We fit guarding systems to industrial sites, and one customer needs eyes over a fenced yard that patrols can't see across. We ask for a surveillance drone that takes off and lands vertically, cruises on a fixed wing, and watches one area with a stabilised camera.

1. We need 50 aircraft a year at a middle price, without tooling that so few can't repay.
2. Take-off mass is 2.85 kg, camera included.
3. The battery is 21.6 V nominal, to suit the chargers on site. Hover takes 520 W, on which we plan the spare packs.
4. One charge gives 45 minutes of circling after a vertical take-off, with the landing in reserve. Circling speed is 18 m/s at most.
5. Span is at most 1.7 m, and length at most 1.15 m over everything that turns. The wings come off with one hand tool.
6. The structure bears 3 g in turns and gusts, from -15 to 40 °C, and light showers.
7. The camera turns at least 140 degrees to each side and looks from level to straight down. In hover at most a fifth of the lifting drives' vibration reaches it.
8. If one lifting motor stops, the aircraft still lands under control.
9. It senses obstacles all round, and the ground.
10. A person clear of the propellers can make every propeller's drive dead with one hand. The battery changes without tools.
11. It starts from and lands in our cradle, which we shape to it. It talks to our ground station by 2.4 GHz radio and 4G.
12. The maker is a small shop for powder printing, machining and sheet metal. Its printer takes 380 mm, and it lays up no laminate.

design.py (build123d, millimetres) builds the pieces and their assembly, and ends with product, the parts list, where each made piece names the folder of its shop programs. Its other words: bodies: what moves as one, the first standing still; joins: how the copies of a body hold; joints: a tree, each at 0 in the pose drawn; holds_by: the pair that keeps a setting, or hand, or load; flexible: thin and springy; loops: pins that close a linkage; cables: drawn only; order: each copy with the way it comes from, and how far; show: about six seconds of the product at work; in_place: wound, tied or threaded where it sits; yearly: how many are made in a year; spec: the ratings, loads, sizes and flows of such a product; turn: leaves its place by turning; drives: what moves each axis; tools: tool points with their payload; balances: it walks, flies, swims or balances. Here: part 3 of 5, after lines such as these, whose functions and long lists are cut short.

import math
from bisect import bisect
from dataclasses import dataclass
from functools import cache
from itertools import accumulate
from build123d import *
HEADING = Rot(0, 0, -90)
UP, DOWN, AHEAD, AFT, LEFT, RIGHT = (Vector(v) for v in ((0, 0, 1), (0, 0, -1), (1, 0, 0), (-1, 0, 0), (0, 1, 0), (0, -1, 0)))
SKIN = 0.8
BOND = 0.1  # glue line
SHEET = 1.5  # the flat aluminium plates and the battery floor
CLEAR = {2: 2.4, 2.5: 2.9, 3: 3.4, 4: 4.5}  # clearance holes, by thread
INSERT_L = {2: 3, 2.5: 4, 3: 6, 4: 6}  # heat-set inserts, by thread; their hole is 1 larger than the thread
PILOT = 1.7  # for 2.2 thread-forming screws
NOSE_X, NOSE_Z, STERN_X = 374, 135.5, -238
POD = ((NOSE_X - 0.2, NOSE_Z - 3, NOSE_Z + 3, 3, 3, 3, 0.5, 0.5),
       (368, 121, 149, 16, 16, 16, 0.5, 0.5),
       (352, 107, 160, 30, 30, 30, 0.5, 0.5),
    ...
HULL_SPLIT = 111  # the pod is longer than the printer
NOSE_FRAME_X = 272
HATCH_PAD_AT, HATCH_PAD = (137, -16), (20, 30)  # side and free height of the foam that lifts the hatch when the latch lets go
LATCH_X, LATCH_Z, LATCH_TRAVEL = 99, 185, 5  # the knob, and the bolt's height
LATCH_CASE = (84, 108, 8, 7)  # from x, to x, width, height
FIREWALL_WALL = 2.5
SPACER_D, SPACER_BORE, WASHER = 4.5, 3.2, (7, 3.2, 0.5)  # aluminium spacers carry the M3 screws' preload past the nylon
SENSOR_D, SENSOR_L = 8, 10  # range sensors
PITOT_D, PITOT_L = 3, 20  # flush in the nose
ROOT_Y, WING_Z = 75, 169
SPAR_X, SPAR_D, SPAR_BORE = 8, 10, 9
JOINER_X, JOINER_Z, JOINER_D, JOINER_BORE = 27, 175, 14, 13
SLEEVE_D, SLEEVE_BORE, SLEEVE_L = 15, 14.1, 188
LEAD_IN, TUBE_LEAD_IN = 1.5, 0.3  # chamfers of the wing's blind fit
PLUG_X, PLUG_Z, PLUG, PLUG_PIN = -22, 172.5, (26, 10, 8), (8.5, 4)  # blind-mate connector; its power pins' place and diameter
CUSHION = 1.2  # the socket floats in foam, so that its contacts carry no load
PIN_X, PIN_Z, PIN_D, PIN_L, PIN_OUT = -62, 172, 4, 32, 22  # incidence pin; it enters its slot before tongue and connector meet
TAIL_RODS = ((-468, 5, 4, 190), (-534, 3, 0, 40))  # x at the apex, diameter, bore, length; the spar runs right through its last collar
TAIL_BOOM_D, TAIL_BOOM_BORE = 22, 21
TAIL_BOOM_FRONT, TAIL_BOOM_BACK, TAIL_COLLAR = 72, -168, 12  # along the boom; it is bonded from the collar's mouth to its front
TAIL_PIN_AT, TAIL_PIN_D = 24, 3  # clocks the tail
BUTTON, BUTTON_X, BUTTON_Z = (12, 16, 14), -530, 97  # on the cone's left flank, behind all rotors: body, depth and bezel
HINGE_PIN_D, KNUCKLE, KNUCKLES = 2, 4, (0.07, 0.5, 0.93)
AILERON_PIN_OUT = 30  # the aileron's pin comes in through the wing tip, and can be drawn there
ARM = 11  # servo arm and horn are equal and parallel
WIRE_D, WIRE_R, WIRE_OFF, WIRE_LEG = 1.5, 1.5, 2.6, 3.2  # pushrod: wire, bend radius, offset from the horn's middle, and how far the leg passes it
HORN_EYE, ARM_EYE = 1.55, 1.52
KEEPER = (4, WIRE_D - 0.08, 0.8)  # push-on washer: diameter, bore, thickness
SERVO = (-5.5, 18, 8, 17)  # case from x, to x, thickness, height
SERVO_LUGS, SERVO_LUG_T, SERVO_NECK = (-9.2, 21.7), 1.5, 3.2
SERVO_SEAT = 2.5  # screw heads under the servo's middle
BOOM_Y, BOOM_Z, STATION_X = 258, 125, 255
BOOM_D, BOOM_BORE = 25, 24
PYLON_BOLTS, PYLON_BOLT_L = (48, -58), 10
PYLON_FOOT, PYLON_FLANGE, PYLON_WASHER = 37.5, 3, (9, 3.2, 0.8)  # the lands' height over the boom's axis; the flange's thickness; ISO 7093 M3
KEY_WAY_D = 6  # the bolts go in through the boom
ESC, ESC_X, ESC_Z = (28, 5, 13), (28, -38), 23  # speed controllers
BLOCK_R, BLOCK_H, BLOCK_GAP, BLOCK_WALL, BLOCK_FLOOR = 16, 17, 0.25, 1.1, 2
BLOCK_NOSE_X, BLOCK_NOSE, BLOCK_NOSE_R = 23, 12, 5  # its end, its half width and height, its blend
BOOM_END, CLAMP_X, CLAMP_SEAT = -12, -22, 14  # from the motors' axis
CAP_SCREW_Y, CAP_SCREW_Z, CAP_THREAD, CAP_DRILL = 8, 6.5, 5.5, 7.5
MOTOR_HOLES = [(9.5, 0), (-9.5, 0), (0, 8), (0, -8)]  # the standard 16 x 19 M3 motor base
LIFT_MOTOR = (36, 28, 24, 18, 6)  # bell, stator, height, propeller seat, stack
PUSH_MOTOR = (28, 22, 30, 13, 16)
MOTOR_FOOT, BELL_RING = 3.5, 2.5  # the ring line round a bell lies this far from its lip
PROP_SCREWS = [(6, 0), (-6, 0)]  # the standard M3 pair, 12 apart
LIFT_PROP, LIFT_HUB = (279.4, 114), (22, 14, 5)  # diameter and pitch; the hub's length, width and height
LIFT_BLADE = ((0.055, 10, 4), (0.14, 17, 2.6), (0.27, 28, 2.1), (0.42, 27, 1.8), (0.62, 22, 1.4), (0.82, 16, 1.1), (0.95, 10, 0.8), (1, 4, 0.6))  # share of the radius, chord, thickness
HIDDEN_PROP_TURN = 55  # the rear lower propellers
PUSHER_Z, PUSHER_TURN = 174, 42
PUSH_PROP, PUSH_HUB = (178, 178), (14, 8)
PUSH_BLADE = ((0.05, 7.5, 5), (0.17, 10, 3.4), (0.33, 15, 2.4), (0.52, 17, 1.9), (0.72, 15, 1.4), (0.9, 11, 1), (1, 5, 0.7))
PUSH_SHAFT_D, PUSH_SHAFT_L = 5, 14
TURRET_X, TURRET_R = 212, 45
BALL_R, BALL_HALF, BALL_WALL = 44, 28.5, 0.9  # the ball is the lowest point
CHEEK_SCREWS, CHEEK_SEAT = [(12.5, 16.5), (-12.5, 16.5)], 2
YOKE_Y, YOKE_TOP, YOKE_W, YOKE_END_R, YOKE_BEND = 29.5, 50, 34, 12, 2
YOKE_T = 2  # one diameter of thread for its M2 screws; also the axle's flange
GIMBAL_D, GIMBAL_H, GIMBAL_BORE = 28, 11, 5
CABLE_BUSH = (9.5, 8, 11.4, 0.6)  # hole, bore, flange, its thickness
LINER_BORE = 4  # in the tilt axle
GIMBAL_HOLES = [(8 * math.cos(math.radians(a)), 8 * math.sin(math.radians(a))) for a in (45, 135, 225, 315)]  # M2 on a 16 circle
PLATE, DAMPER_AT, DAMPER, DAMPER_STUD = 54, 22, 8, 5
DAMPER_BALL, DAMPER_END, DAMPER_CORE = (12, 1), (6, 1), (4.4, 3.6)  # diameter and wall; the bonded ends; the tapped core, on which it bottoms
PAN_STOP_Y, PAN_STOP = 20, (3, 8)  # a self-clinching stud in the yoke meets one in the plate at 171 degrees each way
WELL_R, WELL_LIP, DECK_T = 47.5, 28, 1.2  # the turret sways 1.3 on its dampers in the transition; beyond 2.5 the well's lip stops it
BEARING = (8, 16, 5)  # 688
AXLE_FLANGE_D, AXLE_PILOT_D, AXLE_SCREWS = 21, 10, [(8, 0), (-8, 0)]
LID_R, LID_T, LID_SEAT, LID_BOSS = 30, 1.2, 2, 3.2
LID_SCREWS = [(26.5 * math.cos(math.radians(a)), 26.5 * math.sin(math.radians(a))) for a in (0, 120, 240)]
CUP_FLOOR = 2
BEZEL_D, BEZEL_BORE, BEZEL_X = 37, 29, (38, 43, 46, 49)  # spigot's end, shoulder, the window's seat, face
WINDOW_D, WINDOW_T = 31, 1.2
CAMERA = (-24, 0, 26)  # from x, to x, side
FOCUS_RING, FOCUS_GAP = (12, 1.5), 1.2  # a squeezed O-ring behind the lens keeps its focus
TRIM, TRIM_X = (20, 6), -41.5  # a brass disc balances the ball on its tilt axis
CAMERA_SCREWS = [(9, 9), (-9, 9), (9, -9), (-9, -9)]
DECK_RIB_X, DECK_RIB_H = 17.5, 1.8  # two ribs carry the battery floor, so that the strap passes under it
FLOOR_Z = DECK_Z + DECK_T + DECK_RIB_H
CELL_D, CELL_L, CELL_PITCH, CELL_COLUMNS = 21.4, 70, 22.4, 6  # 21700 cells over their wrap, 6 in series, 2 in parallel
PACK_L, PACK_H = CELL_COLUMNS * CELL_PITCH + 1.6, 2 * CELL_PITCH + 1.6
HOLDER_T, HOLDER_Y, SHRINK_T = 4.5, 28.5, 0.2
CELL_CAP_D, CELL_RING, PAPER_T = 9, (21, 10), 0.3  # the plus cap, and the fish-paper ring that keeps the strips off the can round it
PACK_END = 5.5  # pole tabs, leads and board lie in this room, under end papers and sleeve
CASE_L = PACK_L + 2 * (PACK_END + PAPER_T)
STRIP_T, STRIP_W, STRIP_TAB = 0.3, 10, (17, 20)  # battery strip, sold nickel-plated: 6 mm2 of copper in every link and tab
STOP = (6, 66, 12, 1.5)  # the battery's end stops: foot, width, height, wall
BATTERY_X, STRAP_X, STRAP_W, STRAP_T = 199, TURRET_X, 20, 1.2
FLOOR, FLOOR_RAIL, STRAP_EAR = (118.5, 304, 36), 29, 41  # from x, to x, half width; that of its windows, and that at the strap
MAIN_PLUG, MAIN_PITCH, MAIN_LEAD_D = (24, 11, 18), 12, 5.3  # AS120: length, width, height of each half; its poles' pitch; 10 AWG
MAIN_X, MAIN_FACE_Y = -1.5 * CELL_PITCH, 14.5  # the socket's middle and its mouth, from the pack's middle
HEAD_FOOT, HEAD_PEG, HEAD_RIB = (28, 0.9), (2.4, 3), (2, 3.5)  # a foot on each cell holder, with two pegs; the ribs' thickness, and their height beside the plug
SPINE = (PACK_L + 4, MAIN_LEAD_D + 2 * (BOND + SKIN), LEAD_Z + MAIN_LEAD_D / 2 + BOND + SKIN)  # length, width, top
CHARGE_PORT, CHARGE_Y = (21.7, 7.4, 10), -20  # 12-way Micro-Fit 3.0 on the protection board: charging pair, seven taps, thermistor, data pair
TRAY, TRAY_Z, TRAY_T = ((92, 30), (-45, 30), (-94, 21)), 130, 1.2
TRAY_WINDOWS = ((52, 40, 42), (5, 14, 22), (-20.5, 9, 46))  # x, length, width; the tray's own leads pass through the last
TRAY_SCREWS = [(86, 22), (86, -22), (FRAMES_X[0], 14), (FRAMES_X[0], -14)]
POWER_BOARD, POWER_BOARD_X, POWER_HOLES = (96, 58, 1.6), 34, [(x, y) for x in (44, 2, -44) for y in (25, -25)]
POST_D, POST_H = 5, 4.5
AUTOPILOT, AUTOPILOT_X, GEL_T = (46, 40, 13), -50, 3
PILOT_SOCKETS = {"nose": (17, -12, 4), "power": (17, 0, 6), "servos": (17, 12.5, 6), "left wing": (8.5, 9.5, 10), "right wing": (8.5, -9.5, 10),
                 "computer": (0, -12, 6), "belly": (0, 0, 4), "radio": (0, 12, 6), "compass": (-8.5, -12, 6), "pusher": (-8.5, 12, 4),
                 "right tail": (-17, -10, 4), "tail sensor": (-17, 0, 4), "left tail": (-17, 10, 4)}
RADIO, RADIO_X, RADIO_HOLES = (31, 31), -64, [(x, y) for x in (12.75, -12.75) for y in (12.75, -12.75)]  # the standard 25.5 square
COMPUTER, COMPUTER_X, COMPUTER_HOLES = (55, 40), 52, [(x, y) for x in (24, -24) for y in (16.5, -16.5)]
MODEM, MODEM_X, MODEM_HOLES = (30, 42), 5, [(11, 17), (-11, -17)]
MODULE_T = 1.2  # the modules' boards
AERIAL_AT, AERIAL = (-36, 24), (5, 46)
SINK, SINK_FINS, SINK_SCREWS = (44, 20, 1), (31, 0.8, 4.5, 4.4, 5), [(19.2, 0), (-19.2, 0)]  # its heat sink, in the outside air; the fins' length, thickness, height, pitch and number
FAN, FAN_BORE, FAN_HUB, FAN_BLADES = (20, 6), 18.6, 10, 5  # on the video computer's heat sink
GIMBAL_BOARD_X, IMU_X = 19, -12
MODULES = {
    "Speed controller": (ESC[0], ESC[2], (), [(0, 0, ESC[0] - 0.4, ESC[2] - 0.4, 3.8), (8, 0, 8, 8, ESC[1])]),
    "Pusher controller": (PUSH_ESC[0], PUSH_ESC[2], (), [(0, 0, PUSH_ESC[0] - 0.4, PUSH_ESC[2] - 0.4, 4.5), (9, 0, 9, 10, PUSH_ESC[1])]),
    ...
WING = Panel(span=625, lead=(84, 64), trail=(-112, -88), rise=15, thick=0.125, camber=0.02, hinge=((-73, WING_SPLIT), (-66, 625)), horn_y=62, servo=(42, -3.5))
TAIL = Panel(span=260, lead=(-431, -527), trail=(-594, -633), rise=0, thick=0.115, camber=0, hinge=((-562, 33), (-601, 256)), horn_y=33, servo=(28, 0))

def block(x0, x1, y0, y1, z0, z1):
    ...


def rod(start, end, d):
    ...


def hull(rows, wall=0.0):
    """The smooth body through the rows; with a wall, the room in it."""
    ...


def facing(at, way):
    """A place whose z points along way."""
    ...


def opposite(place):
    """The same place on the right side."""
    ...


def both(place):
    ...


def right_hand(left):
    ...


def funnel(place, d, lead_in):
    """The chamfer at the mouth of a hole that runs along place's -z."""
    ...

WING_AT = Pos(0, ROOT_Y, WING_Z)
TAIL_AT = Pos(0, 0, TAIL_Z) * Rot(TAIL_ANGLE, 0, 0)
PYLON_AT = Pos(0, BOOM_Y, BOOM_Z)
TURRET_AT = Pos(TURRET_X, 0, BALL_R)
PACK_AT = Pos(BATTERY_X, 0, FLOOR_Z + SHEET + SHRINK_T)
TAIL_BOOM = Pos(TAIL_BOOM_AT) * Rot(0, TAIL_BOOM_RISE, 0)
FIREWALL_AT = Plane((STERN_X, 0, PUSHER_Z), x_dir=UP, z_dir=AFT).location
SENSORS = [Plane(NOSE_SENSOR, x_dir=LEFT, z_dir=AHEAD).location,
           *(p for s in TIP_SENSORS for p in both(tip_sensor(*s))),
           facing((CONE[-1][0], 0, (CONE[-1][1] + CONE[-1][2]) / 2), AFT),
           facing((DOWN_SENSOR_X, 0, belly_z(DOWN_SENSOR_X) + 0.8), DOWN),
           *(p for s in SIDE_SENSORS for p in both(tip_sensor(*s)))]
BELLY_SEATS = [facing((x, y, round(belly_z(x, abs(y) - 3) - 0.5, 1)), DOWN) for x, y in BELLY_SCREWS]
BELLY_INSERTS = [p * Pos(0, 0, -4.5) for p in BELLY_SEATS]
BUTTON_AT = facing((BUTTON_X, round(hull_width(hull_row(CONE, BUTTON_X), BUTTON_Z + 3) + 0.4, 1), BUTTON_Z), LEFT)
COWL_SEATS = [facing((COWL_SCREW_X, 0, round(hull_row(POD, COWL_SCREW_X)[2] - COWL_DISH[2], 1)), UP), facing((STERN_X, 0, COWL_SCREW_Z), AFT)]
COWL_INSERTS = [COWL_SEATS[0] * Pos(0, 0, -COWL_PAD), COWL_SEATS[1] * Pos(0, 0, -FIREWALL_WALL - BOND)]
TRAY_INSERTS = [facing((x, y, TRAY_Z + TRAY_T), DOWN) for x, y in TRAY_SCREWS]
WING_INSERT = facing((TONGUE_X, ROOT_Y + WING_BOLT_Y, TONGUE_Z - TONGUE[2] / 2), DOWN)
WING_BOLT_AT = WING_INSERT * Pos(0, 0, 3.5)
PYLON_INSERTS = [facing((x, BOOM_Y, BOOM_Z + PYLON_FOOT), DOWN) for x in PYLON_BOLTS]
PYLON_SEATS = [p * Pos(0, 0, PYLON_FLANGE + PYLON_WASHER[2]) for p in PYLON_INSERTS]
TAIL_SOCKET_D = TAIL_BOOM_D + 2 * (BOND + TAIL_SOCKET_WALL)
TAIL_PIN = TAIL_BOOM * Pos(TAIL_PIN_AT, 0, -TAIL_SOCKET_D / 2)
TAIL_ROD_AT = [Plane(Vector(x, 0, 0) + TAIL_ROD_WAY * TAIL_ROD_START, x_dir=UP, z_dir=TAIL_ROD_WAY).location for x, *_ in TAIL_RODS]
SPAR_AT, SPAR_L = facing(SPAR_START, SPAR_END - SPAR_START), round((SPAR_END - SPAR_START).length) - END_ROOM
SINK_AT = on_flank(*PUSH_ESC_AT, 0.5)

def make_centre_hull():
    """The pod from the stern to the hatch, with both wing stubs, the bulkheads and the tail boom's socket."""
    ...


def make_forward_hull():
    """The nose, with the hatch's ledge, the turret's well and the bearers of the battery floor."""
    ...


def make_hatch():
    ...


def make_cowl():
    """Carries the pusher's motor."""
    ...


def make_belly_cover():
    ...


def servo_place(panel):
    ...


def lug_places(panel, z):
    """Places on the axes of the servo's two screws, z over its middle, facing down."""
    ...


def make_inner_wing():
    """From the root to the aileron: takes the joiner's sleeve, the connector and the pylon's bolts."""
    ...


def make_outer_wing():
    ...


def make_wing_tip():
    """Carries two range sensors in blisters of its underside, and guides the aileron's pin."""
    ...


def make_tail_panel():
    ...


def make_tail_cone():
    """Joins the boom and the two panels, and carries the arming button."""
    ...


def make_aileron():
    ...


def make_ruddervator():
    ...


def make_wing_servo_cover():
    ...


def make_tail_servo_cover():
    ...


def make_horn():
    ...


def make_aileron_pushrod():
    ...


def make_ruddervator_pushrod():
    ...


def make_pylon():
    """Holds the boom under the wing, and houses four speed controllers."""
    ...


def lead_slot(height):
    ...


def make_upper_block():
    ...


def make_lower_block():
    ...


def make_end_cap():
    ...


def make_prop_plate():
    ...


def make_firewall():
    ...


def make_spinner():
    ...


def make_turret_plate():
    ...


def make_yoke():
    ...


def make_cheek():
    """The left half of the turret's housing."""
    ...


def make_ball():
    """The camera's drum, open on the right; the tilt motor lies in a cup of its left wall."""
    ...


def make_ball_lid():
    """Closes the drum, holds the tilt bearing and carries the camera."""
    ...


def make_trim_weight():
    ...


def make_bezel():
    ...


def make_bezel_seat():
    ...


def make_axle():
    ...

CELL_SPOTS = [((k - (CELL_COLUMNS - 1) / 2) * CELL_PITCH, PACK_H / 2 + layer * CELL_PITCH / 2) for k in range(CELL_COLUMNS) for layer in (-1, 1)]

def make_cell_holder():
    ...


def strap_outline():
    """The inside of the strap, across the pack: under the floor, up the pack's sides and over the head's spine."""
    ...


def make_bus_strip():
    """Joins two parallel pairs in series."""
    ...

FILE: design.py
def make_end_paper():
    """Shuts the rear end of the battery's sleeve."""
    with BuildPart() as paper:
        with BuildSketch():
            RectangleRounded(CELL_L + 2 * STRIP_T, PACK_H, 1)
        extrude(amount=PAPER_T)
    return paper.part


def make_port_paper():
    """Shuts its front end, round the charging socket."""
    with BuildPart() as paper:
        add(make_end_paper())
        with BuildSketch():
            with Locations((CHARGE_Y, 0)):
                RectangleRounded(CHARGE_PORT[0] + 0.8, CHARGE_PORT[1] + 0.8, 0.5)
        extrude(amount=PAPER_T, mode=Mode.SUBTRACT)
    return paper.part


def make_battery_stop():
    foot, width, height, wall = STOP
    with BuildPart() as stop:
        with BuildSketch(Plane.XZ):
            Polygon((0, 0), (foot, 0), (foot, wall), (wall, wall), (wall, height), (wall - 0.7, height), (0, height - 2), align=None)
        extrude(amount=width / 2, both=True)
        for y in (-width / 2, -wall / 2, width / 2 - wall):
            with BuildSketch(Plane.XZ.offset(-y)):
                Polygon((wall, wall), (foot, wall), (wall, height - 1), align=None)
            extrude(amount=-wall)
    return stop.part


def make_battery_floor():
    back, front, half = FLOOR
    reach = DECK_RIB_X + 2
    edge = [(back, half), (STRAP_X - reach - 8, half), (STRAP_X - reach, STRAP_EAR), (STRAP_X + reach, STRAP_EAR), (STRAP_X + reach + 8, half), (front - 22, half), (front, half - 12)]
    bars = ((back + 9, TURRET_X - DECK_RIB_X - 2), (TURRET_X - DECK_RIB_X + 2, TURRET_X + DECK_RIB_X - 2), (TURRET_X + DECK_RIB_X + 2, NOSE_FRAME_X - 3))
    with BuildPart() as floor:
        with BuildSketch() as plan:
            Polygon(*[(x, -y) for x, y in edge], *edge[::-1], align=None)
            fillet(plan.vertices(), 3)
            with Locations((STRAP_X, CELL_L / 2 + 1.5), (STRAP_X, -CELL_L / 2 - 1.5)):
                Rectangle(STRAP_W + 2, 2.6, mode=Mode.SUBTRACT)
            for start, end in bars:  # windows between the bars that lie on the hull's bearers
                with Locations(((start + end) / 2, 0)):
                    RectangleRounded(end - start, 2 * FLOOR_RAIL, 4, mode=Mode.SUBTRACT)
        extrude(amount=SHEET)
    return floor.part


def posts(x, holes):
    return [(x + a, b) for a, b in holes]


TOP_POSTS = posts(RADIO_X, RADIO_HOLES) + posts(COMPUTER_X, COMPUTER_HOLES) + posts(MODEM_X, MODEM_HOLES)
LOW_POSTS = posts(POWER_BOARD_X, POWER_HOLES)


def make_tray():
    """Power board and autopilot hang under it, with their sockets toward the belly's opening; z = 0 is its underside."""
    aerials = [AERIAL_AT, (AERIAL_AT[0], -AERIAL_AT[1])]
    with BuildPart() as tray:
        with BuildSketch() as plan:
            Polygon(*TRAY, *[(x, -y) for x, y in TRAY[::-1]], align=None)
            fillet(plan.vertices(), 5)
            for x, length, width in TRAY_WINDOWS:
                with Locations((x, 0)):
                    RectangleRounded(length, width, 3, mode=Mode.SUBTRACT)
            with Locations(*TRAY_SCREWS):
                Circle(CLEAR[3] / 2, mode=Mode.SUBTRACT)
        extrude(amount=TRAY_T)
        with BuildSketch():  # ribs along its edges
            with Locations((20, TRAY[0][1] - 0.6), (20, 0.6 - TRAY[0][1])):
                Rectangle(122, 1.2)
        extrude(amount=TRAY_T + 5)
        with BuildSketch(Plane.XY.offset(TRAY_T)):
            with Locations(*TOP_POSTS):
                Circle(POST_D / 2)
            with Locations(*aerials):
                Circle(AERIAL[0] / 2 + 1.3)
        extrude(amount=POST_H)
        with BuildSketch():
            with Locations(*LOW_POSTS):
                Circle(POST_D / 2)
        extrude(amount=-POST_H)
        with Locations(*TOP_POSTS, *LOW_POSTS):
            Hole(PILOT / 2)
        with Locations(*[(x, y, TRAY_T + POST_H) for x, y in aerials]):
            Hole(AERIAL[0] / 2 + BOND, POST_H)
    return tray.part


def make_power_board():
    with BuildPart() as board:
        with BuildSketch():
            RectangleRounded(*POWER_BOARD[:2], 3)
            with Locations(*POWER_HOLES):
                Circle(CLEAR[2] / 2, mode=Mode.SUBTRACT)
        extrude(amount=POWER_BOARD[2])
    return board.part


# ---- Right-hand pieces

def make_right_inner_wing():
    return right_hand(make_inner_wing())


def make_right_outer_wing():
    return right_hand(make_outer_wing())


def make_right_wing_tip():
    return right_hand(make_wing_tip())


def make_right_aileron():
    return right_hand(make_aileron())


def make_right_wing_servo_cover():
    return right_hand(make_wing_servo_cover())


def make_right_tail_panel():
    return right_hand(make_tail_panel())


def make_right_ruddervator():
    return right_hand(make_ruddervator())


def make_right_tail_servo_cover():
    return right_hand(make_tail_servo_cover())


def make_right_pylon():
    return right_hand(make_pylon())


def make_right_cheek():
    return right_hand(make_cheek())


# ---- Bought parts

def make_tube(d, bore, length):
    with BuildPart() as tube:
        with BuildSketch():
            Circle(d / 2)
            if bore:
                Circle(bore / 2, mode=Mode.SUBTRACT)
        extrude(amount=length)
    return tube.part


def make_slide_tube(d, bore, length, male=False):
    """The joiner or a sleeve, with a lead-in at each end."""
    with BuildPart() as tube:
        add(make_tube(d, bore, length))
        chamfer(tube.edges().filter_by(GeomType.CIRCLE).group_by(SortBy.RADIUS)[-1 if male else 0], TUBE_LEAD_IN)
    return tube.part


def make_lift_boom():
    with BuildPart() as boom:
        with BuildSketch(Plane.YZ):
            Circle(BOOM_D / 2)
            Circle(BOOM_BORE / 2, mode=Mode.SUBTRACT)
        extrude(amount=STATION_X + BOOM_END, both=True)
        with Locations(*[(x, 0) for x in PYLON_BOLTS]):
            Hole(KEY_WAY_D / 2)
        with Locations((STATION_X + CLAMP_X, 0), (-STATION_X - CLAMP_X, 0)):
            Hole(1.55)
        add(lead_slot(BOOM_D), mode=Mode.SUBTRACT)
    return boom.part


def make_tail_boom():
    with BuildPart() as boom:
        with BuildSketch(Plane.YZ.offset(TAIL_BOOM_BACK)):
            Circle(TAIL_BOOM_D / 2)
            Circle(TAIL_BOOM_BORE / 2, mode=Mode.SUBTRACT)
        extrude(amount=TAIL_BOOM_FRONT - TAIL_BOOM_BACK)
        with Locations((TAIL_PIN_AT, 0)):
            Hole((TAIL_PIN_D + BOND) / 2)
    return boom.part


def make_motor_base(motor):
    bell, _, height, *_ = motor
    with BuildPart() as base:
        with BuildSketch():
            Circle(bell / 2 - 1.5)
            with PolarLocations(bell / 2 - 1, 4, 45):
                Circle(bell / 2 - 10.5 if bell > 30 else 5.5, mode=Mode.SUBTRACT)  # open between the four arms
            with Locations(*MOTOR_HOLES):
                Circle(1.5, mode=Mode.SUBTRACT)
        extrude(amount=MOTOR_FOOT)
        Cylinder(5.5, height - 7, align=(Align.CENTER, Align.CENTER, Align.MIN))  # the bearing tube
        Hole(2.05)
    return base.part


def windings_foot(motor):
    """The stack with its end turns lies high in the bell."""
    return motor[2] - motor[4] - 9.5


def make_motor_windings(motor):
    _, stator, _, _, stack = motor
    with BuildPart() as windings:
        with BuildSketch(Plane.XY.offset(windings_foot(motor))):
            Circle(stator / 2)
            Circle(5.5, mode=Mode.SUBTRACT)
            with PolarLocations(7.5, 12):
                Rectangle(stator, stator / 12, align=(Align.MIN, Align.CENTER), mode=Mode.SUBTRACT)  # between the 12 coils
        extrude(amount=stack + 2)
    return windings.part


def make_motor_bell(motor):
    bell, stator, height, seat, _ = motor
    r, inner, rim, ring = bell / 2, stator / 2 + 0.3, height - 6.5, MOTOR_FOOT + 0.5 + BELL_RING
    with BuildPart() as rotor:
        with BuildSketch(Plane.XZ):
            Polygon((0, 0.5), (2, 0.5), (2, height - 5.5), (seat / 2 - 1, height - 5.5), (inner, rim - 0.2), (inner, MOTOR_FOOT + 0.5), (r - 0.5, MOTOR_FOOT + 0.5), (r, MOTOR_FOOT + 1),
                    (r, ring - 0.3), (r - 0.3, ring), (r, ring + 0.3), (r, rim), (r - 1, rim + 1), (seat / 2, height - 2.5), (seat / 2, height), (0, height), align=None)
        revolve(axis=Axis.Z)
        with BuildSketch(Plane.XY.offset(rim - 1)):  # air windows between five spokes
            Circle(inner)
            Circle(seat / 2 + 1, mode=Mode.SUBTRACT)
            with PolarLocations(r / 2, 5):
                Rectangle(r, 3.4, mode=Mode.SUBTRACT)
        extrude(amount=6, mode=Mode.SUBTRACT)
        with Locations((0, 0, height)):
            if motor is LIFT_MOTOR:
                with Locations(*PROP_SCREWS):
                    Hole(1.5, 4.5)
                Cylinder(2, 6)  # pilot for the propeller
            else:
                Cylinder(PUSH_SHAFT_D / 2, PUSH_SHAFT_L, align=(Align.CENTER, Align.CENTER, Align.MIN))
    return rotor.part


def blade(prop, rows, hand):
    """One blade along +x of a propeller that pulls toward +z; hand 1 turns anticlockwise about +z."""
    diameter, pitch = prop
    outlines = []
    for k, (share, chord, thick) in enumerate(rows):
        r = share * diameter / 2
        twist = math.atan(pitch / (2 * math.pi * max(r, 0.3 * diameter / 2))) * min(k / 2, 1) * hand
        lead = min(0.42 * chord, 7.5) if k else chord / 2
        section = Plane((r, 0, 0), x_dir=(0, hand * math.cos(twist), hand * math.sin(twist)), z_dir=(hand, 0, 0))
        edge = 0.15 if k else 1.2
        backs = [Edge.make_spline([section.from_local_coords(p) for p in ((lead, s * edge), (lead - 0.4 * chord, s * thick / 2), (lead - chord, s * edge))], parameters=[0, 0.4, 1]) for s in (1, -1)]
        outlines.append(Wire([backs[0], Edge.make_line(backs[0] @ 1, backs[1] @ 1), backs[1], Edge.make_line(backs[1] @ 0, backs[0] @ 0)]))
    return Solid.make_loft(outlines)


def make_lift_propeller(hand):
    length, width, height = LIFT_HUB
    with BuildPart() as prop:
        with BuildSketch():
            Ellipse(length / 2 + 1, width / 2)
        extrude(amount=height / 2, both=True)
        one = blade(LIFT_PROP, LIFT_BLADE, hand)
        add([one, one.rotate(Axis.Z, 180)])
        Hole(2.02)
        with Locations(*PROP_SCREWS):
            Hole(1.55)
    return prop.part


def make_push_propeller():
    """Turns anticlockwise seen from behind, so that its drag tightens the spinner nut."""
    with BuildPart() as prop:
        Cylinder(PUSH_HUB[0] / 2, PUSH_HUB[1])
        one = blade(PUSH_PROP, PUSH_BLADE, -1)
        add([one, one.rotate(Axis.Z, 180)])
        Hole(PUSH_SHAFT_D / 2 + 0.02)
    return prop.part


def make_servo_case():
    """z is the shaft; the case hangs under z = 0."""
    back, front, thick, height = SERVO
    with BuildPart() as case:
        with BuildSketch():
            with Locations(((back + front) / 2, 0)):
                RectangleRounded(front - back, thick, 0.8)
        extrude(amount=-height)
        with BuildSketch(Plane.XZ):
            with Locations((sum(SERVO_LUGS) / 2, -height / 2)):
                SlotCenterToCenter(SERVO_LUGS[1] - SERVO_LUGS[0], 6)
            with Locations(*[(x, -height / 2) for x in SERVO_LUGS]):
                Circle(1.1, mode=Mode.SUBTRACT)
        extrude(amount=SERVO_LUG_T / 2, both=True)
        Hole(2.05, 4)
    return case.part


def make_servo_arm():
    with BuildPart() as arm:
        with BuildSketch(Plane.XY.offset(SERVO_NECK)):
            Circle(3)
            Polygon((0, -3), (ARM, -2), (ARM, 2), (0, 3), align=None)
            with Locations((ARM, 0)):
                Circle(2)
                Circle(ARM_EYE / 2, mode=Mode.SUBTRACT)
        extrude(amount=SHEET / 2, both=True)
        add([rod((0, 0, 0.2), (0, 0, SERVO_NECK), 6), rod((0, 0, -3.8), (0, 0, 1), 4)])
    return arm.part


def make_gimbal_stator():
    with BuildPart() as stator:
        with BuildSketch(Plane.XZ):
            Polygon((3.6, 0), (GIMBAL_D / 2, 0), (GIMBAL_D / 2, 3.2), (11.5, 3.2), (11.5, 7.6), (3.6, 7.6), align=None)
        revolve(axis=Axis.Z)
        with Locations(*GIMBAL_HOLES):
            Hole(1, 3.2)
    return stator.part


def make_gimbal_rotor():
    with BuildPart() as rotor:
        with BuildSketch(Plane.XZ):
            Polygon((GIMBAL_BORE / 2, 0.3), (3.55, 0.3), (3.55, 7.8), (11.8, 7.8), (11.8, 3.6), (GIMBAL_D / 2, 3.6), (GIMBAL_D / 2, GIMBAL_H), (GIMBAL_BORE / 2, GIMBAL_H), align=None)
        revolve(axis=Axis.Z)
        with Locations(*GIMBAL_HOLES):
            Hole(1)
    return rotor.part


def make_cable_bush(sheet):
    """Lines a hole in sheet; z = 0 is the sheet's face under its flange."""
    hole, bore, flange, lip = CABLE_BUSH
    with BuildPart() as bush:
        with BuildSketch(Plane.XZ):
            Polygon((bore / 2, -sheet), (hole / 2, -sheet), (hole / 2, 0), (flange / 2, 0), (flange / 2, lip), (bore / 2, lip), align=None)
        revolve(axis=Axis.Z)
    return bush.part


def make_damper():
    (ball, wall), (end_d, end_t), (core_d, core_l) = DAMPER_BALL, DAMPER_END, DAMPER_CORE
    with BuildPart() as damper:
        with BuildSketch(Plane.XZ):
            with Locations((0, DAMPER / 2)):
                SlotOverall(ball, DAMPER - 2 * end_t)
                SlotOverall(ball - 2 * wall, DAMPER - 2 * (end_t + wall), mode=Mode.SUBTRACT)
                with GridLocations(0, DAMPER - end_t, 1, 2):
                    Rectangle(end_d, end_t)
            with Locations((0, DAMPER - core_l / 2)):
                Rectangle(core_d, core_l)
            Rectangle(2.5, DAMPER_STUD, align=(Align.CENTER, Align.MAX))
            Rectangle(ball, 4 * DAMPER, align=(Align.MIN, Align.CENTER), mode=Mode.INTERSECT)
        revolve(axis=Axis.Z)
        with Locations((0, 0, DAMPER)):
            Hole(1.25, core_l + 0.1)
        add(rod((0, core_d / 2 + 1, DAMPER - core_l), (0, ball, DAMPER - core_l), 1), mode=Mode.SUBTRACT)  # vent
    return damper.part


def make_lock_nut():
    with BuildPart() as nut:
        with BuildSketch():
            RegularPolygon(2.5, 6, major_radius=False)
        extrude(amount=2)
        Cylinder(2.3, 2.75, align=(Align.CENTER, Align.CENTER, Align.MIN))
        Hole(1.25)
    return nut.part


def make_camera():
    back, front, side = CAMERA
    with BuildPart() as camera:
        with BuildSketch(Plane.YZ.offset(back)):
            RectangleRounded(side, side, 2)
        extrude(amount=front - back)
        with Locations(Plane.YZ.offset(back)):
            with Locations(*CAMERA_SCREWS):
                Hole(1, 4)
        with Locations(Plane.YZ.offset(front)):
            Hole(6, 6)  # S-mount, M12 x 0.5
    return camera.part


def make_lens():
    with BuildPart() as lens:
        with BuildSketch(Plane.XZ):
            with BuildLine():
                Polyline((1, 40), (0, 40), (0, -4), (6, -4), (6, FOCUS_GAP), (9, FOCUS_GAP), (9, 24), (13.5, 30), (13.5, 40.5), (12, 40.5), (10.5, 39), (8.5, 39), (8, 38))
                RadiusArc((8, 38), (1, 40), -17)
            make_face()
        revolve(axis=Axis.Z)
    return lens.part


def make_focus_ring():
    bore, cord = FOCUS_RING
    with BuildPart() as ring:
        Torus((bore + cord) / 2, cord / 2)
    return ring.part


def make_cell():
    """z runs from the minus end to the plus cap."""
    with BuildPart() as cell:
        Cylinder(CELL_D / 2, CELL_L - PAPER_T, align=(Align.CENTER, Align.CENTER, Align.MIN))
        Cylinder(CELL_CAP_D / 2, CELL_L, align=(Align.CENTER, Align.CENTER, Align.MIN))
    return cell.part


def make_module(length, width, holes=(), parts=()):
    """A bought circuit board with its chips, cans and plugs: (x, y, length, width, height)."""
    with BuildPart() as module:
        with BuildSketch():
            RectangleRounded(length, width, 1.5)
            if holes:
                with Locations(*holes):
                    Circle(CLEAR[2] / 2, mode=Mode.SUBTRACT)
        extrude(amount=MODULE_T)
        add([block(x - a / 2, x + a / 2, y - b / 2, y + b / 2, MODULE_T, height) for x, y, a, b, height in parts])
    return module.part


def make_autopilot():
    length, width, height = AUTOPILOT
    with BuildPart() as case:
        with BuildSketch():
            RectangleRounded(length, width, 4)
        extrude(amount=height)
        chamfer(case.edges().group_by(Axis.Z)[-1], 1)
        for x, y, ways in PILOT_SOCKETS.values():
            with Locations((x, -y, height)):  # it hangs face down
                Box(4, 1.25 * ways + 3.25, 4, mode=Mode.SUBTRACT)
    return case.part


def make_wing_connector(plug):
    """Blind-mate pair: two tapered power pins, which lead, and a row of signal contacts; y = 0 is the mating face."""
    length, depth, height = PLUG
    pin_x, pin_d = PLUG_PIN
    mouths = [facing((x, 0, 0), LEFT) for x in (-pin_x, pin_x)]
    with BuildPart() as half:
        add(block(-length / 2, length / 2, *((0, depth) if plug else (-depth, 0)), -height / 2, height / 2))
        play = 0 if plug else 0.05
        add([*(p * rod((0, 0, -7 - play), (0, 0, 0), pin_d + play) for p in mouths), block(-4.5 - play, 4.5 + play, -3 - play, 0, -1.5 - play, 1.5 + play)], mode=Mode.ADD if plug else Mode.SUBTRACT)
        if plug:
            chamfer(half.edges().group_by(Axis.Y)[0], 1)
        else:
            add([funnel(p, pin_d + play, 0.8) for p in mouths], mode=Mode.SUBTRACT)
    return half.part


def make_socket_cushion():
    """As it sits, squeezed round the wing's socket."""
    length, depth, height = PLUG
    with BuildPart() as cushion:
        with BuildSketch(Plane.XZ):
            Rectangle(length + 2 * CUSHION, height + 2 * CUSHION)
            Rectangle(length, height, mode=Mode.SUBTRACT)
        extrude(amount=depth)
    return cushion.part


def make_main_connector(plug):
    length, width, height = MAIN_PLUG
    with BuildPart() as half:
        with BuildSketch() as face:
            Rectangle(length, width)
            chamfer(face.vertices().group_by(Axis.X)[-1], 2.5)  # the key
        extrude(amount=height if plug else -height)
        play = 0 if plug else 0.05
        add(block(-10 - play, 8.5 + play, -4 - play, 4 + play, -10 - 10 * play, 0), mode=Mode.ADD if plug else Mode.SUBTRACT)
    return half.part


def make_latch_case():
    start, end, width, height = LATCH_CASE
    with BuildPart() as case:
        add(block(start, end, -width / 2, width / 2, -height / 2, height / 2))
        add([rod((start + 2, 0, 0), (end, 0, 0), 3.1), block(LATCH_X - LATCH_TRAVEL - 1.1, LATCH_X + 1.1, -1.1, 1.1, 0, height)], mode=Mode.SUBTRACT)
    return case.part


def make_latch_bolt():
    tip = HULL_SPLIT + 10
    with BuildPart() as bolt:
        add([rod((LATCH_CASE[0] + LATCH_TRAVEL + 3, 0, 0), (tip, 0, 0), 3), rod((LATCH_X, 0, 0), (LATCH_X, 0, 6.5), 2), rod((LATCH_X, 0, 6.2), (LATCH_X, 0, 9), 5)])
        chamfer(bolt.edges().group_by(Axis.X)[-1], 1)
        fillet(bolt.edges().group_by(Axis.Z)[-1], 2)  # the knob
    return bolt.part


def make_hatch_pad():
    """As it sits, squeezed by a quarter between battery and hatch."""
    with BuildPart() as pad:
        with BuildSketch(Plane.XY.offset(FLOOR_Z + SHEET + PACK_H + 2 * SHRINK_T)):
            with Locations(HATCH_PAD_AT):
                Rectangle(HATCH_PAD[0], HATCH_PAD[0])
        extrude(amount=HATCH_PAD[1])
        add(hull(POD, SKIN), mode=Mode.INTERSECT)
    return pad.part


def make_button():
    body, depth, bezel = BUTTON
    with BuildPart() as button:
        with BuildSketch(Plane.XZ):
            Polygon((0, -depth), (body / 2, -depth), (body / 2, 0), (bezel / 2, 0), (bezel / 2 - 0.5, 1.2), (4.5, 1.2), (4.5, 2), (0, 2), align=None)
        revolve(axis=Axis.Z)
    return button.part


def make_range_sensor():
    with BuildPart() as sensor:
        Cylinder(SENSOR_D / 2, SENSOR_L, align=(Align.CENTER, Align.CENTER, Align.MAX))
        with Locations((1.7, 0), (-1.7, 0)):
            Hole(1.1, 0.5)  # emitter and receiver
    return sensor.part


def make_battery_strap():
    with BuildPart() as strap:
        with BuildSketch(Plane.YZ):
            add(strap_outline())
            offset(amount=STRAP_T)
            add(strap_outline(), mode=Mode.SUBTRACT)
        extrude(amount=STRAP_W / 2, both=True)
    return strap.part


def make_battery_sleeve():
    """Covers the whole pack; the two leads and the head's feet pass through its top."""
    half = CELL_L / 2 + STRIP_T
    with BuildPart() as sleeve:
        with BuildSketch(Plane.YZ):
            with Locations((0, PACK_H / 2)):
                RectangleRounded(2 * (half + SHRINK_T), PACK_H + 2 * SHRINK_T, SHRINK_T)
                Rectangle(2 * half, PACK_H, mode=Mode.SUBTRACT)
        extrude(amount=CASE_L / 2, both=True)
        with BuildSketch(Plane.XY.offset(PACK_H)):
            with GridLocations(SPINE[0] - 2 * SKIN - 12, 0, 2, 1):
                Rectangle(12, MAIN_LEAD_D + 2 * BOND)
            with Locations((MAIN_X, 0)):
                with GridLocations(0, 2 * HOLDER_Y + HOLDER_T, 1, 2):
                    Rectangle(HEAD_FOOT[0] + 1, HOLDER_T + 1)
        extrude(amount=SHRINK_T, mode=Mode.SUBTRACT)
    return sleeve.part


def make_charge_connector(plug):
    """Two rows of six contacts at 3 pitch, keyed by one corner; z = 0 is the mating face."""
    length, width, height = CHARGE_PORT
    play = 0 if plug else 0.05
    with BuildPart() as half:
        with BuildSketch():
            Rectangle(length - 3 * plug, width)
        extrude(amount=height - 3 if plug else -height)
        with BuildSketch() as nose:
            Rectangle(18 + 2 * play, 5.6 + 2 * play)
            chamfer(nose.vertices().group_by(Axis.X)[-1].sort_by(Axis.Y)[-1], 1)
        extrude(amount=-6 - 10 * play, mode=Mode.ADD if plug else Mode.SUBTRACT)
    return half.part


def make_heat_sink():
    """The pusher's controller is bonded to its flat back."""
    length, thick, height, pitch, count = SINK_FINS
    with BuildPart() as sink:
        add(make_slab(*SINK, 1))
        with BuildSketch(Plane.XY.offset(SINK[2])):
            with GridLocations(0, pitch, 1, count):
                Rectangle(length, thick)
        extrude(amount=height)
        with Locations(*SINK_SCREWS):
            Hole(CLEAR[2] / 2)
    return sink.part


def make_fan_frame():
    """It blows toward -z."""
    side, depth = FAN
    with BuildPart() as frame:
        add(make_slab(side, side, depth, 2))
        Hole(FAN_BORE / 2)
        with GridLocations(side - 4, side - 4, 2, 2):
            Hole(0.75)
        with BuildSketch():  # the motor's base on its struts
            Circle(FAN_HUB / 2)
            with PolarLocations(FAN_BORE / 4 + 0.3, 3):
                Rectangle(FAN_BORE / 2, 1.5)
        extrude(amount=1)
    return frame.part


def make_fan_rotor():
    low, high = 1.3, FAN[1] - 0.3
    with BuildPart() as rotor:
        with Locations((0, 0, (low + high) / 2)):
            Cylinder(FAN_HUB / 2, high - low)
            with PolarLocations(FAN_BORE / 2 - 3.2, FAN_BLADES):
                Box(4.8, 5.4, 0.5, rotation=(40, 0, 0))
    return rotor.part


# Head diameter and height, by standard and thread
HEADS = {("ISO4762", 3): (5.5, 3), ("ISO7380", 2.5): (4.7, 1.4), ("ISO7380", 3): (5.7, 1.65), ("ISO7380", 4): (7.6, 2.2), ("ISO7045", 2): (4, 1.6), ("TAPPING", 2.2): (4.2, 1.83)}


@cache
def make_screw(standard, d, length):
    head, height = HEADS[standard, d]
    crown = (0.45 if standard == "ISO4762" else 0.27) * head
    tip, point = (0.2, 0.8 * d) if standard == "TAPPING" else (0.38 * d, 0.12 * d)
    with BuildPart() as screw:
        with BuildSketch(Plane.XZ):
            with BuildLine():
                rim = (head / 2, height * {"ISO7380": 0.15, "ISO4762": 0.9}.get(standard, 0.45))
                Polyline((crown, height), (0, height), (0, -length), (tip, -length), (d / 2, point - length), (d / 2, 0), (head / 2, 0), rim)
                SagittaArc(rim, (crown, height), -0.1 * (head / 2 - crown))
            make_face()
        revolve(axis=Axis.Z)
        with BuildSketch(Plane.XY.offset(height)):
            if standard in ("ISO7045", "TAPPING"):
                Rectangle(0.9 * d, 0.22 * d)
                Rectangle(0.22 * d, 0.9 * d)
            else:
                RegularPolygon((0.42 if standard == "ISO4762" else 0.31) * d, 6, major_radius=False)
        extrude(amount=-0.55 * height, mode=Mode.SUBTRACT)
    return screw.part


def make_insert(d):
    with BuildPart() as insert:
        with BuildSketch():
            Circle(d / 2 + 0.5)
            Circle(d / 2, mode=Mode.SUBTRACT)
        extrude(amount=-INSERT_L[d])
    return insert.part


def make_slab(length, width, height, corner=3):
    with BuildPart() as slab:
        with BuildSketch():
            RectangleRounded(length, width, corner)
        extrude(amount=height)
    return slab.part


def make_dowel_pin():
    with BuildPart() as pin:
        Cylinder(PIN_D / 2, PIN_L, align=(Align.CENTER, Align.CENTER, Align.MIN))
        chamfer(pin.edges().filter_by(GeomType.CIRCLE), 0.4)
    return pin.part


# ---- Where the copies stand. Pairs are left, then right; stations are front left, front right, rear left, rear right

FLIP = Rot(180, 0, 0)
PANELS = ((WING, WING_AT), (TAIL, TAIL_AT))
STATIONS = [Pos(fore * STATION_X, side * BOOM_Y, BOOM_Z) * Rot(0, 0, 90 - 90 * fore) for fore in (1, -1) for side in (1, -1)]
PADS = [station * half * Pos(0, 0, BLOCK_H) for station in STATIONS for half in (Pos(), FLIP)]  # upper, then lower
ROTORS = [pad * Rot(0, 0, HIDDEN_PROP_TURN * (k in (5, 7))) for k, pad in enumerate(PADS)]
HANDS = [-1, 1, 1, -1, -1, 1, -1, 1]
LIFT_PROPS = [rotor * Pos(0, 0, LIFT_MOTOR[2] + LIFT_HUB[2] / 2) * (FLIP if k % 2 else Pos()) for k, rotor in enumerate(ROTORS)]
PROP_PLATES = [rotor * Pos(0, 0, LIFT_MOTOR[2] + LIFT_HUB[2]) for rotor in ROTORS]
CAPS = [station * Plane.YZ.offset(BLOCK_NOSE_X).location for station in STATIONS]
LIFT_ESCS = [pylon * Plane((x, side / 2, ESC_Z), x_dir=AHEAD, z_dir=LEFT * side).location for x in ESC_X for pylon in both(PYLON_AT) for side in (1, -1)]
PUSH_PAD = FIREWALL_AT * Pos(0, 0, SHEET)
PUSH_ROTOR = PUSH_PAD * Rot(0, 0, 90 - PUSHER_TURN)
PAN_MOTOR = TURRET_AT * Pos(0, 0, YOKE_TOP + YOKE_T + GIMBAL_H) * FLIP
TILT_MOTOR = TURRET_AT * Plane((0, YOKE_Y, 0), x_dir=AHEAD, z_dir=RIGHT).location
TURRET_PLATE_AT = PAN_MOTOR * FLIP
DAMPERS = [TURRET_PLATE_AT * Pos(x, y, SHEET) for x in (DAMPER_AT, -DAMPER_AT) for y in (DAMPER_AT, -DAMPER_AT)]
AXLE_AT = TURRET_AT * Plane((0, -YOKE_Y - YOKE_T, 0), x_dir=AHEAD, z_dir=LEFT).location
BEARING_AT = TURRET_AT * facing((0, -BALL_HALF, 0), LEFT)
YOKE_BUSHES = [TURRET_AT * facing((0, 0, YOKE_TOP), DOWN), TILT_MOTOR * Pos(0, 0, -YOKE_T) * FLIP]
LINER_L = YOKE_Y + 2 * YOKE_T - BALL_HALF + BEARING[2]
TRAY_AT = Pos(0, 0, TRAY_Z)
ON_POSTS, UNDER_POSTS = TRAY_Z + TRAY_T + POST_H, TRAY_Z - POST_H
FLOOR_TOP = FLOOR_Z + SHEET
MAIN_PLUG_AT = PACK_AT * Plane((MAIN_X, MAIN_FACE_Y, PACK_H + SHRINK_T + 1 + MAIN_PLUG[1] / 2), x_dir=AHEAD, z_dir=LEFT).location
WING_PLUGS = [Pos(PLUG_X, side * ROOT_Y, PLUG_Z) * Rot(0, 0, 90 - 90 * side) for side in (1, -1)]
BMS_AT = PACK_AT * Plane((PACK_L / 2, 0, PACK_H / 2), x_dir=LEFT, z_dir=AHEAD).location
CHARGE_AT = BMS_AT * Pos(CHARGE_Y, 0, MODULE_T + CHARGE_PORT[2])

CELLS = [PACK_AT * facing((x, -side * CELL_L / 2, z), LEFT * side) for k, (x, z) in enumerate(CELL_SPOTS) for side in [(-1) ** (k // 2)]]
END_PAPERS = [PACK_AT * Plane((fore * (PACK_L / 2 + PACK_END), 0, PACK_H / 2), x_dir=LEFT, z_dir=AHEAD * fore).location for fore in (1, -1)]
PUSH_ESC_PLACE = SINK_AT * FLIP
FAN_AT = Pos(COMPUTER_X, 0, ON_POSTS + 10)
PAN_STOPS = [TURRET_AT * Pos(0, PAN_STOP_Y, YOKE_TOP), TURRET_PLATE_AT * Pos(0, -PAN_STOP_Y, SHEET) * FLIP]
STRIPS = [(2 * k + 0.5, -1) for k in range(3)] + [(2 * k + 1.5, 1) for k in range(2)]  # the columns that a strip lies between, and its side


def on_pack(column, side, x_dir=AHEAD):
    return PACK_AT * Plane((CELL_SPOTS[0][0] + column * CELL_PITCH, side * CELL_L / 2, PACK_H / 2), x_dir=x_dir, z_dir=LEFT * side).location


def at_flaps(places, panels=PANELS):
    """Places in a flap's axes, for the left and right aileron and the left and right ruddervator."""
    return [hand(at * panel.frame * p) for panel, at in panels for hand in (Location, opposite) for p in places(panel)]


def rod_eyes(panel):
    return Vector(0, panel.horn_y, -ARM), Vector(panel.servo[0], panel.horn_y, panel.servo[1] - ARM)


def pushrod_place(panel):
    horn, arm = rod_eyes(panel)
    return [Plane(horn + LEFT * WIRE_OFF, x_dir=arm - horn, z_dir=LEFT).location]


def hinge_pin_span(panel):
    return (1, math.floor(panel.hinge_length) + AILERON_PIN_OUT) if panel is WING else (-5, math.floor(panel.hinge_length) - 1)


def hinge_pin_length(panel):
    start, end = hinge_pin_span(panel)
    return end - start


def pattern(places, spots, z):
    return [place * Pos(x, y, z) for place in places for x, y in spots]


def from_behind(places):
    return [place * FLIP for place in places]


FLAPS = at_flaps(lambda panel: [Pos()])
SERVOS = at_flaps(lambda panel: [servo_place(panel)])
ARMS = at_flaps(lambda panel: [servo_place(panel) * Rot(0, 0, 90)])
HORNS = at_flaps(lambda panel: [Pos(0, panel.horn_y, 0)])
PUSHRODS = at_flaps(pushrod_place)
KEEPERS = at_flaps(lambda panel: [facing(eye + RIGHT * (SHEET / 2 + 0.15), RIGHT) for eye in rod_eyes(panel)])
HINGE_PINS = at_flaps(lambda panel: [facing((0, hinge_pin_span(panel)[0], 0), LEFT)])
SPARS = both(WING_AT * SPAR_AT)
TAIL_ROD_PLACES = [both(TAIL_AT * place) for place in TAIL_ROD_AT]
INCIDENCE_PINS = both(facing((PIN_X, ROOT_Y - PIN_OUT, PIN_Z), LEFT))
JOINER_L = 2 * (ROOT_Y + SLEEVE_L)
AERIALS = [Pos(AERIAL_AT[0], side * AERIAL_AT[1], TRAY_Z + TRAY_T) for side in (1, -1)]

# Fasteners: the name, then standard, thread, length and places. Screws in metal and the spinner nut get a drop of thread-locker, which is no piece here
SCREWS = {
    "Lift motor screw": ("ISO7380", 3, 6, from_behind(pattern(PADS, MOTOR_HOLES, -BLOCK_FLOOR))),
    "Propeller screw": ("ISO7380", 3, 10, pattern(PROP_PLATES, PROP_SCREWS, SHEET)),
    "Cap screw": ("ISO7380", 2.5, 6, pattern(CAPS, [(a * CAP_SCREW_Y, b * CAP_SCREW_Z) for a in (1, -1) for b in (1, -1)], SHEET)),
    "Clamp bolt": ("ISO7380", 3, 30, [station * FLIP * Pos(CLAMP_X, 0, CLAMP_SEAT) for station in STATIONS]),
    "Pylon bolt": ("ISO4762", 3, PYLON_BOLT_L, [*PYLON_SEATS, *map(opposite, PYLON_SEATS)]),
    "Wing bolt": ("ISO7380", 4, 10, both(WING_BOLT_AT)),
    "Pusher motor screw": ("ISO7380", 3, 8, from_behind(pattern([FIREWALL_AT], MOTOR_HOLES, -FIREWALL_WALL - WASHER[2]))),
    "Cowl screw": ("ISO7380", 2.5, 6, COWL_SEATS),
    "Belly screw": ("ISO7380", 2.5, 8, BELLY_SEATS),
    "Tray screw": ("ISO7380", 3, 6, [p * Pos(0, 0, TRAY_T) for p in TRAY_INSERTS]),
    "Servo screw": ("ISO7045", 2, 6, at_flaps(lambda panel: lug_places(panel, -SERVO_SEAT))),
    "Damper screw": ("ISO7380", 2.5, 4, [p * Pos(0, 0, DAMPER + DECK_T) for p in DAMPERS]),
    "Stator screw": ("ISO7045", 2, 4, from_behind(pattern([PAN_MOTOR], GIMBAL_HOLES, -SHEET) + pattern([TILT_MOTOR], GIMBAL_HOLES, -YOKE_T))),
    "Rotor screw": ("ISO7045", 2, 4, pattern([PAN_MOTOR], GIMBAL_HOLES, GIMBAL_H + YOKE_T) + pattern([TILT_MOTOR], GIMBAL_HOLES, GIMBAL_H + CUP_FLOOR)),
    "Axle screw": ("ISO7045", 2, 4, from_behind(pattern([AXLE_AT], AXLE_SCREWS, -YOKE_T))),
    "Cheek screw": ("ISO7045", 2, 4, [TURRET_AT * facing((x, side * (YOKE_Y + YOKE_T + CHEEK_SEAT), z), LEFT * side) for side in (1, -1) for x, z in CHEEK_SCREWS]),
    "Camera screw": ("ISO7045", 2, 5, [TURRET_AT * facing((CAMERA[0] - 2, y, z), AFT) for y, z in CAMERA_SCREWS]),
    "Lid screw": ("TAPPING", 2.2, 6.5, [TURRET_AT * facing((x, LID_SEAT - BALL_HALF, z), RIGHT) for x, z in LID_SCREWS]),
    "Sink screw": ("TAPPING", 2.2, 6.5, pattern([SINK_AT], SINK_SCREWS, SINK[2])),
    "Upper board screw": ("TAPPING", 2.2, 6.5, [Pos(x, y, ON_POSTS + MODULE_T) for x, y in TOP_POSTS]),
    "Lower board screw": ("TAPPING", 2.2, 6.5, [Pos(x, y, UNDER_POSTS - POWER_BOARD[2]) * FLIP for x, y in LOW_POSTS]),
}
INSERTS = {
    "Wing insert": (4, both(WING_INSERT)),
    "Pylon insert": (3, [*PYLON_INSERTS, *map(opposite, PYLON_INSERTS)]),
    "Tray insert": (3, TRAY_INSERTS),
    "Belly insert": (2.5, BELLY_INSERTS),
    "Cowl insert": (2.5, COWL_INSERTS),
    "Servo insert": (2, at_flaps(lambda panel: lug_places(panel, SERVO_LUG_T / 2))),
}


def laid(piece, places):
    return [HEADING * place * piece for place in places]


def screws(name):
    *size, places = SCREWS[name]
    return laid(make_screw(*size), places)


def inserts(name):
    thread, places = INSERTS[name]
    return laid(make_insert(thread), places)


if __name__ == "__main__":
    assembly = Compound(children=[
        HEADING * make_centre_hull(),  # Centre hull-1
        HEADING * make_forward_hull(),  # Forward hull-1
        HEADING * make_hatch(),  # Hatch-1
        HEADING * make_hatch_pad(),  # Hatch pad-1
        HEADING * make_cowl(),  # Cowl-1
        HEADING * make_belly_cover(),  # Belly cover-1
        HEADING * Pos(0, 0, LATCH_Z) * make_latch_case(),  # Latch case-1
        HEADING * Pos(0, 0, LATCH_Z) * make_latch_bolt(),  # Latch bolt-1
        HEADING * BUTTON_AT * make_button(),  # Arming button-1
        *laid(make_range_sensor(), SENSORS),  # Range sensor
        HEADING * facing((NOSE_X - PITOT_L, 0, NOSE_Z), AHEAD) * make_tube(PITOT_D, 1.5, PITOT_L),  # Pitot tube-1

        HEADING * WING_AT * make_inner_wing(),  # Left inner wing-1
        HEADING * opposite(WING_AT) * make_right_inner_wing(),  # Right inner wing-1
        HEADING * WING_AT * make_outer_wing(),  # Left outer wing-1
        HEADING * opposite(WING_AT) * make_right_outer_wing(),  # Right outer wing-1
        HEADING * WING_AT * make_wing_tip(),  # Left wing tip-1
        HEADING * opposite(WING_AT) * make_right_wing_tip(),  # Right wing tip-1
        *laid(make_tube(SPAR_D, SPAR_BORE, SPAR_L), SPARS),  # Spar
        HEADING * facing((JOINER_X, -ROOT_Y, JOINER_Z), LEFT) * make_slide_tube(SLEEVE_D, SLEEVE_BORE, 2 * ROOT_Y),  # Centre sleeve-1
        *laid(make_slide_tube(SLEEVE_D, SLEEVE_BORE, SLEEVE_L), both(facing((JOINER_X, ROOT_Y, JOINER_Z), LEFT))),  # Wing sleeve
        HEADING * facing((JOINER_X, -JOINER_L / 2, JOINER_Z), LEFT) * make_slide_tube(JOINER_D, JOINER_BORE, JOINER_L, male=True),  # Joiner-1
        *laid(make_dowel_pin(), INCIDENCE_PINS),  # Incidence pin
        *laid(make_wing_connector(plug=False), WING_PLUGS),  # Wing socket
        *laid(make_socket_cushion(), WING_PLUGS),  # Socket cushion
        *laid(make_wing_connector(plug=True), WING_PLUGS),  # Wing plug

        HEADING * TAIL_BOOM * make_tail_boom(),  # Tail boom-1
        HEADING * TAIL_PIN * make_tube(TAIL_PIN_D, 0, TAIL_SOCKET_D),  # Tail pin-1
        HEADING * make_tail_cone(),  # Tail cone-1
        HEADING * TAIL_AT * make_tail_panel(),  # Left tail panel-1
        HEADING * opposite(TAIL_AT) * make_right_tail_panel(),  # Right tail panel-1
        *laid(make_tube(*TAIL_RODS[0][1:]), TAIL_ROD_PLACES[0]),  # Tail spar
        *laid(make_tube(*TAIL_RODS[1][1:]), TAIL_ROD_PLACES[1]),  # Tail rod

        HEADING * FLAPS[0] * make_aileron(),  # Left aileron-1
        HEADING * FLAPS[1] * make_right_aileron(),  # Right aileron-1
        HEADING * FLAPS[2] * make_ruddervator(),  # Left ruddervator-1
        HEADING * FLAPS[3] * make_right_ruddervator(),  # Right ruddervator-1
        HEADING * FLAPS[0] * make_wing_servo_cover(),  # Left wing servo cover-1
        HEADING * FLAPS[1] * make_right_wing_servo_cover(),  # Right wing servo cover-1
        HEADING * FLAPS[2] * make_tail_servo_cover(),  # Left tail servo cover-1
        HEADING * FLAPS[3] * make_right_tail_servo_cover(),  # Right tail servo cover-1
        *laid(make_tube(HINGE_PIN_D, 0, hinge_pin_length(WING)), HINGE_PINS[:2]),  # Aileron hinge pin
        *laid(make_tube(HINGE_PIN_D, 0, hinge_pin_length(TAIL)), HINGE_PINS[2:]),  # Ruddervator hinge pin
        *laid(make_servo_case(), SERVOS),  # Servo case
        *laid(make_servo_arm(), ARMS),  # Servo arm
        *laid(make_horn(), HORNS),  # Horn
        *laid(make_aileron_pushrod(), PUSHRODS[:2]),  # Aileron pushrod
        *laid(make_ruddervator_pushrod(), PUSHRODS[2:]),  # Ruddervator pushrod
        *laid(make_tube(*KEEPER), KEEPERS),  # Keeper

        HEADING * PYLON_AT * make_pylon(),  # Left pylon-1
        HEADING * opposite(PYLON_AT) * make_right_pylon(),  # Right pylon-1
        *laid(make_lift_boom(), both(PYLON_AT)),  # Lift boom
        *laid(make_tube(*PYLON_WASHER), from_behind(SCREWS["Pylon bolt"][3])),  # Pylon washer
        *laid(make_upper_block(), STATIONS),  # Upper block
        *laid(make_lower_block(), from_behind(STATIONS)),  # Lower block
        *laid(make_end_cap(), CAPS),  # End cap
        *laid(make_motor_base(LIFT_MOTOR), PADS),  # Lift motor base
        *laid(make_motor_windings(LIFT_MOTOR), PADS),  # Lift motor windings
        *laid(make_motor_bell(LIFT_MOTOR), ROTORS),  # Lift motor bell
        *laid(make_lift_propeller(1), [p for p, hand in zip(LIFT_PROPS, HANDS) if hand > 0]),  # CCW propeller
        *laid(make_lift_propeller(-1), [p for p, hand in zip(LIFT_PROPS, HANDS) if hand < 0]),  # CW propeller
        *laid(make_prop_plate(), PROP_PLATES),  # Propeller plate
        *laid(make_module(*MODULES["Speed controller"]), LIFT_ESCS),  # Speed controller

        HEADING * FIREWALL_AT * make_firewall(),  # Firewall-1
        *laid(make_tube(SPACER_D, SPACER_BORE, FIREWALL_WALL), pattern([FIREWALL_AT], MOTOR_HOLES, -FIREWALL_WALL)),  # Firewall spacer
        *laid(make_tube(*WASHER), pattern([FIREWALL_AT], MOTOR_HOLES, -FIREWALL_WALL - WASHER[2])),  # Firewall washer
        HEADING * PUSH_ESC_PLACE * make_module(*MODULES["Pusher controller"]),  # Pusher controller-1
        HEADING * SINK_AT * make_heat_sink(),  # Heat sink-1
        HEADING * PUSH_PAD * make_motor_base(PUSH_MOTOR),  # Pusher motor base-1
        HEADING * PUSH_PAD * make_motor_windings(PUSH_MOTOR),  # Pusher motor windings-1
        HEADING * PUSH_ROTOR * make_motor_bell(PUSH_MOTOR),  # Pusher motor bell-1
        HEADING * PUSH_ROTOR * Pos(0, 0, PUSH_MOTOR[2] + PUSH_HUB[1] / 2) * FLIP * make_push_propeller(),  # Pusher propeller-1
        HEADING * PUSH_ROTOR * Pos(0, 0, PUSH_MOTOR[2] + PUSH_HUB[1]) * make_spinner(),  # Spinner nut-1

        HEADING * TURRET_PLATE_AT * make_turret_plate(),  # Turret plate-1
        *laid(make_damper(), DAMPERS),  # Damper
        *laid(make_lock_nut(), [p * Pos(0, 0, -SHEET) * FLIP for p in DAMPERS]),  # Damper nut
        HEADING * TURRET_PLATE_AT * Pos(GIMBAL_BOARD_X, 0, SHEET) * make_module(*MODULES["Gimbal controller"]),  # Gimbal controller-1
        *laid(make_gimbal_stator(), [PAN_MOTOR, TILT_MOTOR]),  # Gimbal motor stator
        *laid(make_gimbal_rotor(), [PAN_MOTOR, TILT_MOTOR]),  # Gimbal motor rotor
        HEADING * TURRET_AT * make_yoke(),  # Yoke-1
        *laid(make_tube(PAN_STOP[0], 0, PAN_STOP[1]), PAN_STOPS),  # Pan stop
        HEADING * TURRET_AT * make_cheek(),  # Left cheek-1
        HEADING * TURRET_AT * make_right_cheek(),  # Right cheek-1
        HEADING * AXLE_AT * make_axle(),  # Tilt axle-1
        HEADING * AXLE_AT * Pos(0, 0, -YOKE_T) * make_tube(GIMBAL_BORE - BOND / 2, LINER_BORE, LINER_L),  # Axle cable bush-1
        HEADING * TURRET_PLATE_AT * Pos(0, 0, SHEET) * make_cable_bush(SHEET),  # Plate cable bush-1
        *laid(make_cable_bush(YOKE_T), YOKE_BUSHES),  # Yoke cable bush
        HEADING * BEARING_AT * make_tube(10.6, BEARING[0], BEARING[2]),  # Bearing inner ring-1
        HEADING * BEARING_AT * make_tube(BEARING[1], 10.8, BEARING[2]),  # Bearing outer ring-1
        HEADING * TURRET_AT * make_ball(),  # Ball shell-1
        HEADING * TURRET_AT * make_ball_lid(),  # Ball lid-1
        HEADING * TURRET_AT * make_camera(),  # Camera-1
        HEADING * TURRET_AT * Pos(IMU_X, 0, CAMERA[2] / 2) * make_module(*MODULES["Camera inertial sensor"]),  # Camera inertial sensor-1
        HEADING * TURRET_AT * facing((CAMERA[1], 0, 0), AHEAD) * make_lens(),  # Lens-1
        HEADING * TURRET_AT * facing((CAMERA[1] + FOCUS_GAP / 2, 0, 0), AHEAD) * make_focus_ring(),  # Focus ring-1
        HEADING * TURRET_AT * facing((TRIM_X, 0, 0), AHEAD) * make_trim_weight(),  # Trim weight-1
        HEADING * TURRET_AT * facing((BEZEL_X[1], 0, 0), AHEAD) * make_bezel_seat(),  # Bezel seat-1
        HEADING * TURRET_AT * facing((BEZEL_X[1], 0, 0), AHEAD) * make_bezel(),  # Bezel-1
        HEADING * TURRET_AT * facing((BEZEL_X[2], 0, 0), AHEAD) * make_tube(WINDOW_D, 0, WINDOW_T),  # Window-1

        HEADING * Pos(0, 0, FLOOR_Z) * make_battery_floor(),  # Battery floor-1
        *laid(make_battery_stop(), [Pos(BATTERY_X, 0, FLOOR_TOP) * Rot(0, 0, turn) * Pos(CASE_L / 2 + 0.3, 0, 0) for turn in (0, 180)]),  # Battery stop
        *laid(make_cell(), CELLS),  # Cell
        *laid(make_tube(*CELL_RING, PAPER_T), [cell * Pos(0, 0, CELL_L - PAPER_T) for cell in CELLS]),  # Cell ring
        *laid(make_cell_holder(), [PACK_AT * Plane((0, side * HOLDER_Y, PACK_H / 2), x_dir=AHEAD, z_dir=LEFT * side).location for side in (1, -1)]),  # Cell holder
        *laid(make_bus_strip(), [on_pack(*strip) for strip in STRIPS]),  # Bus strip
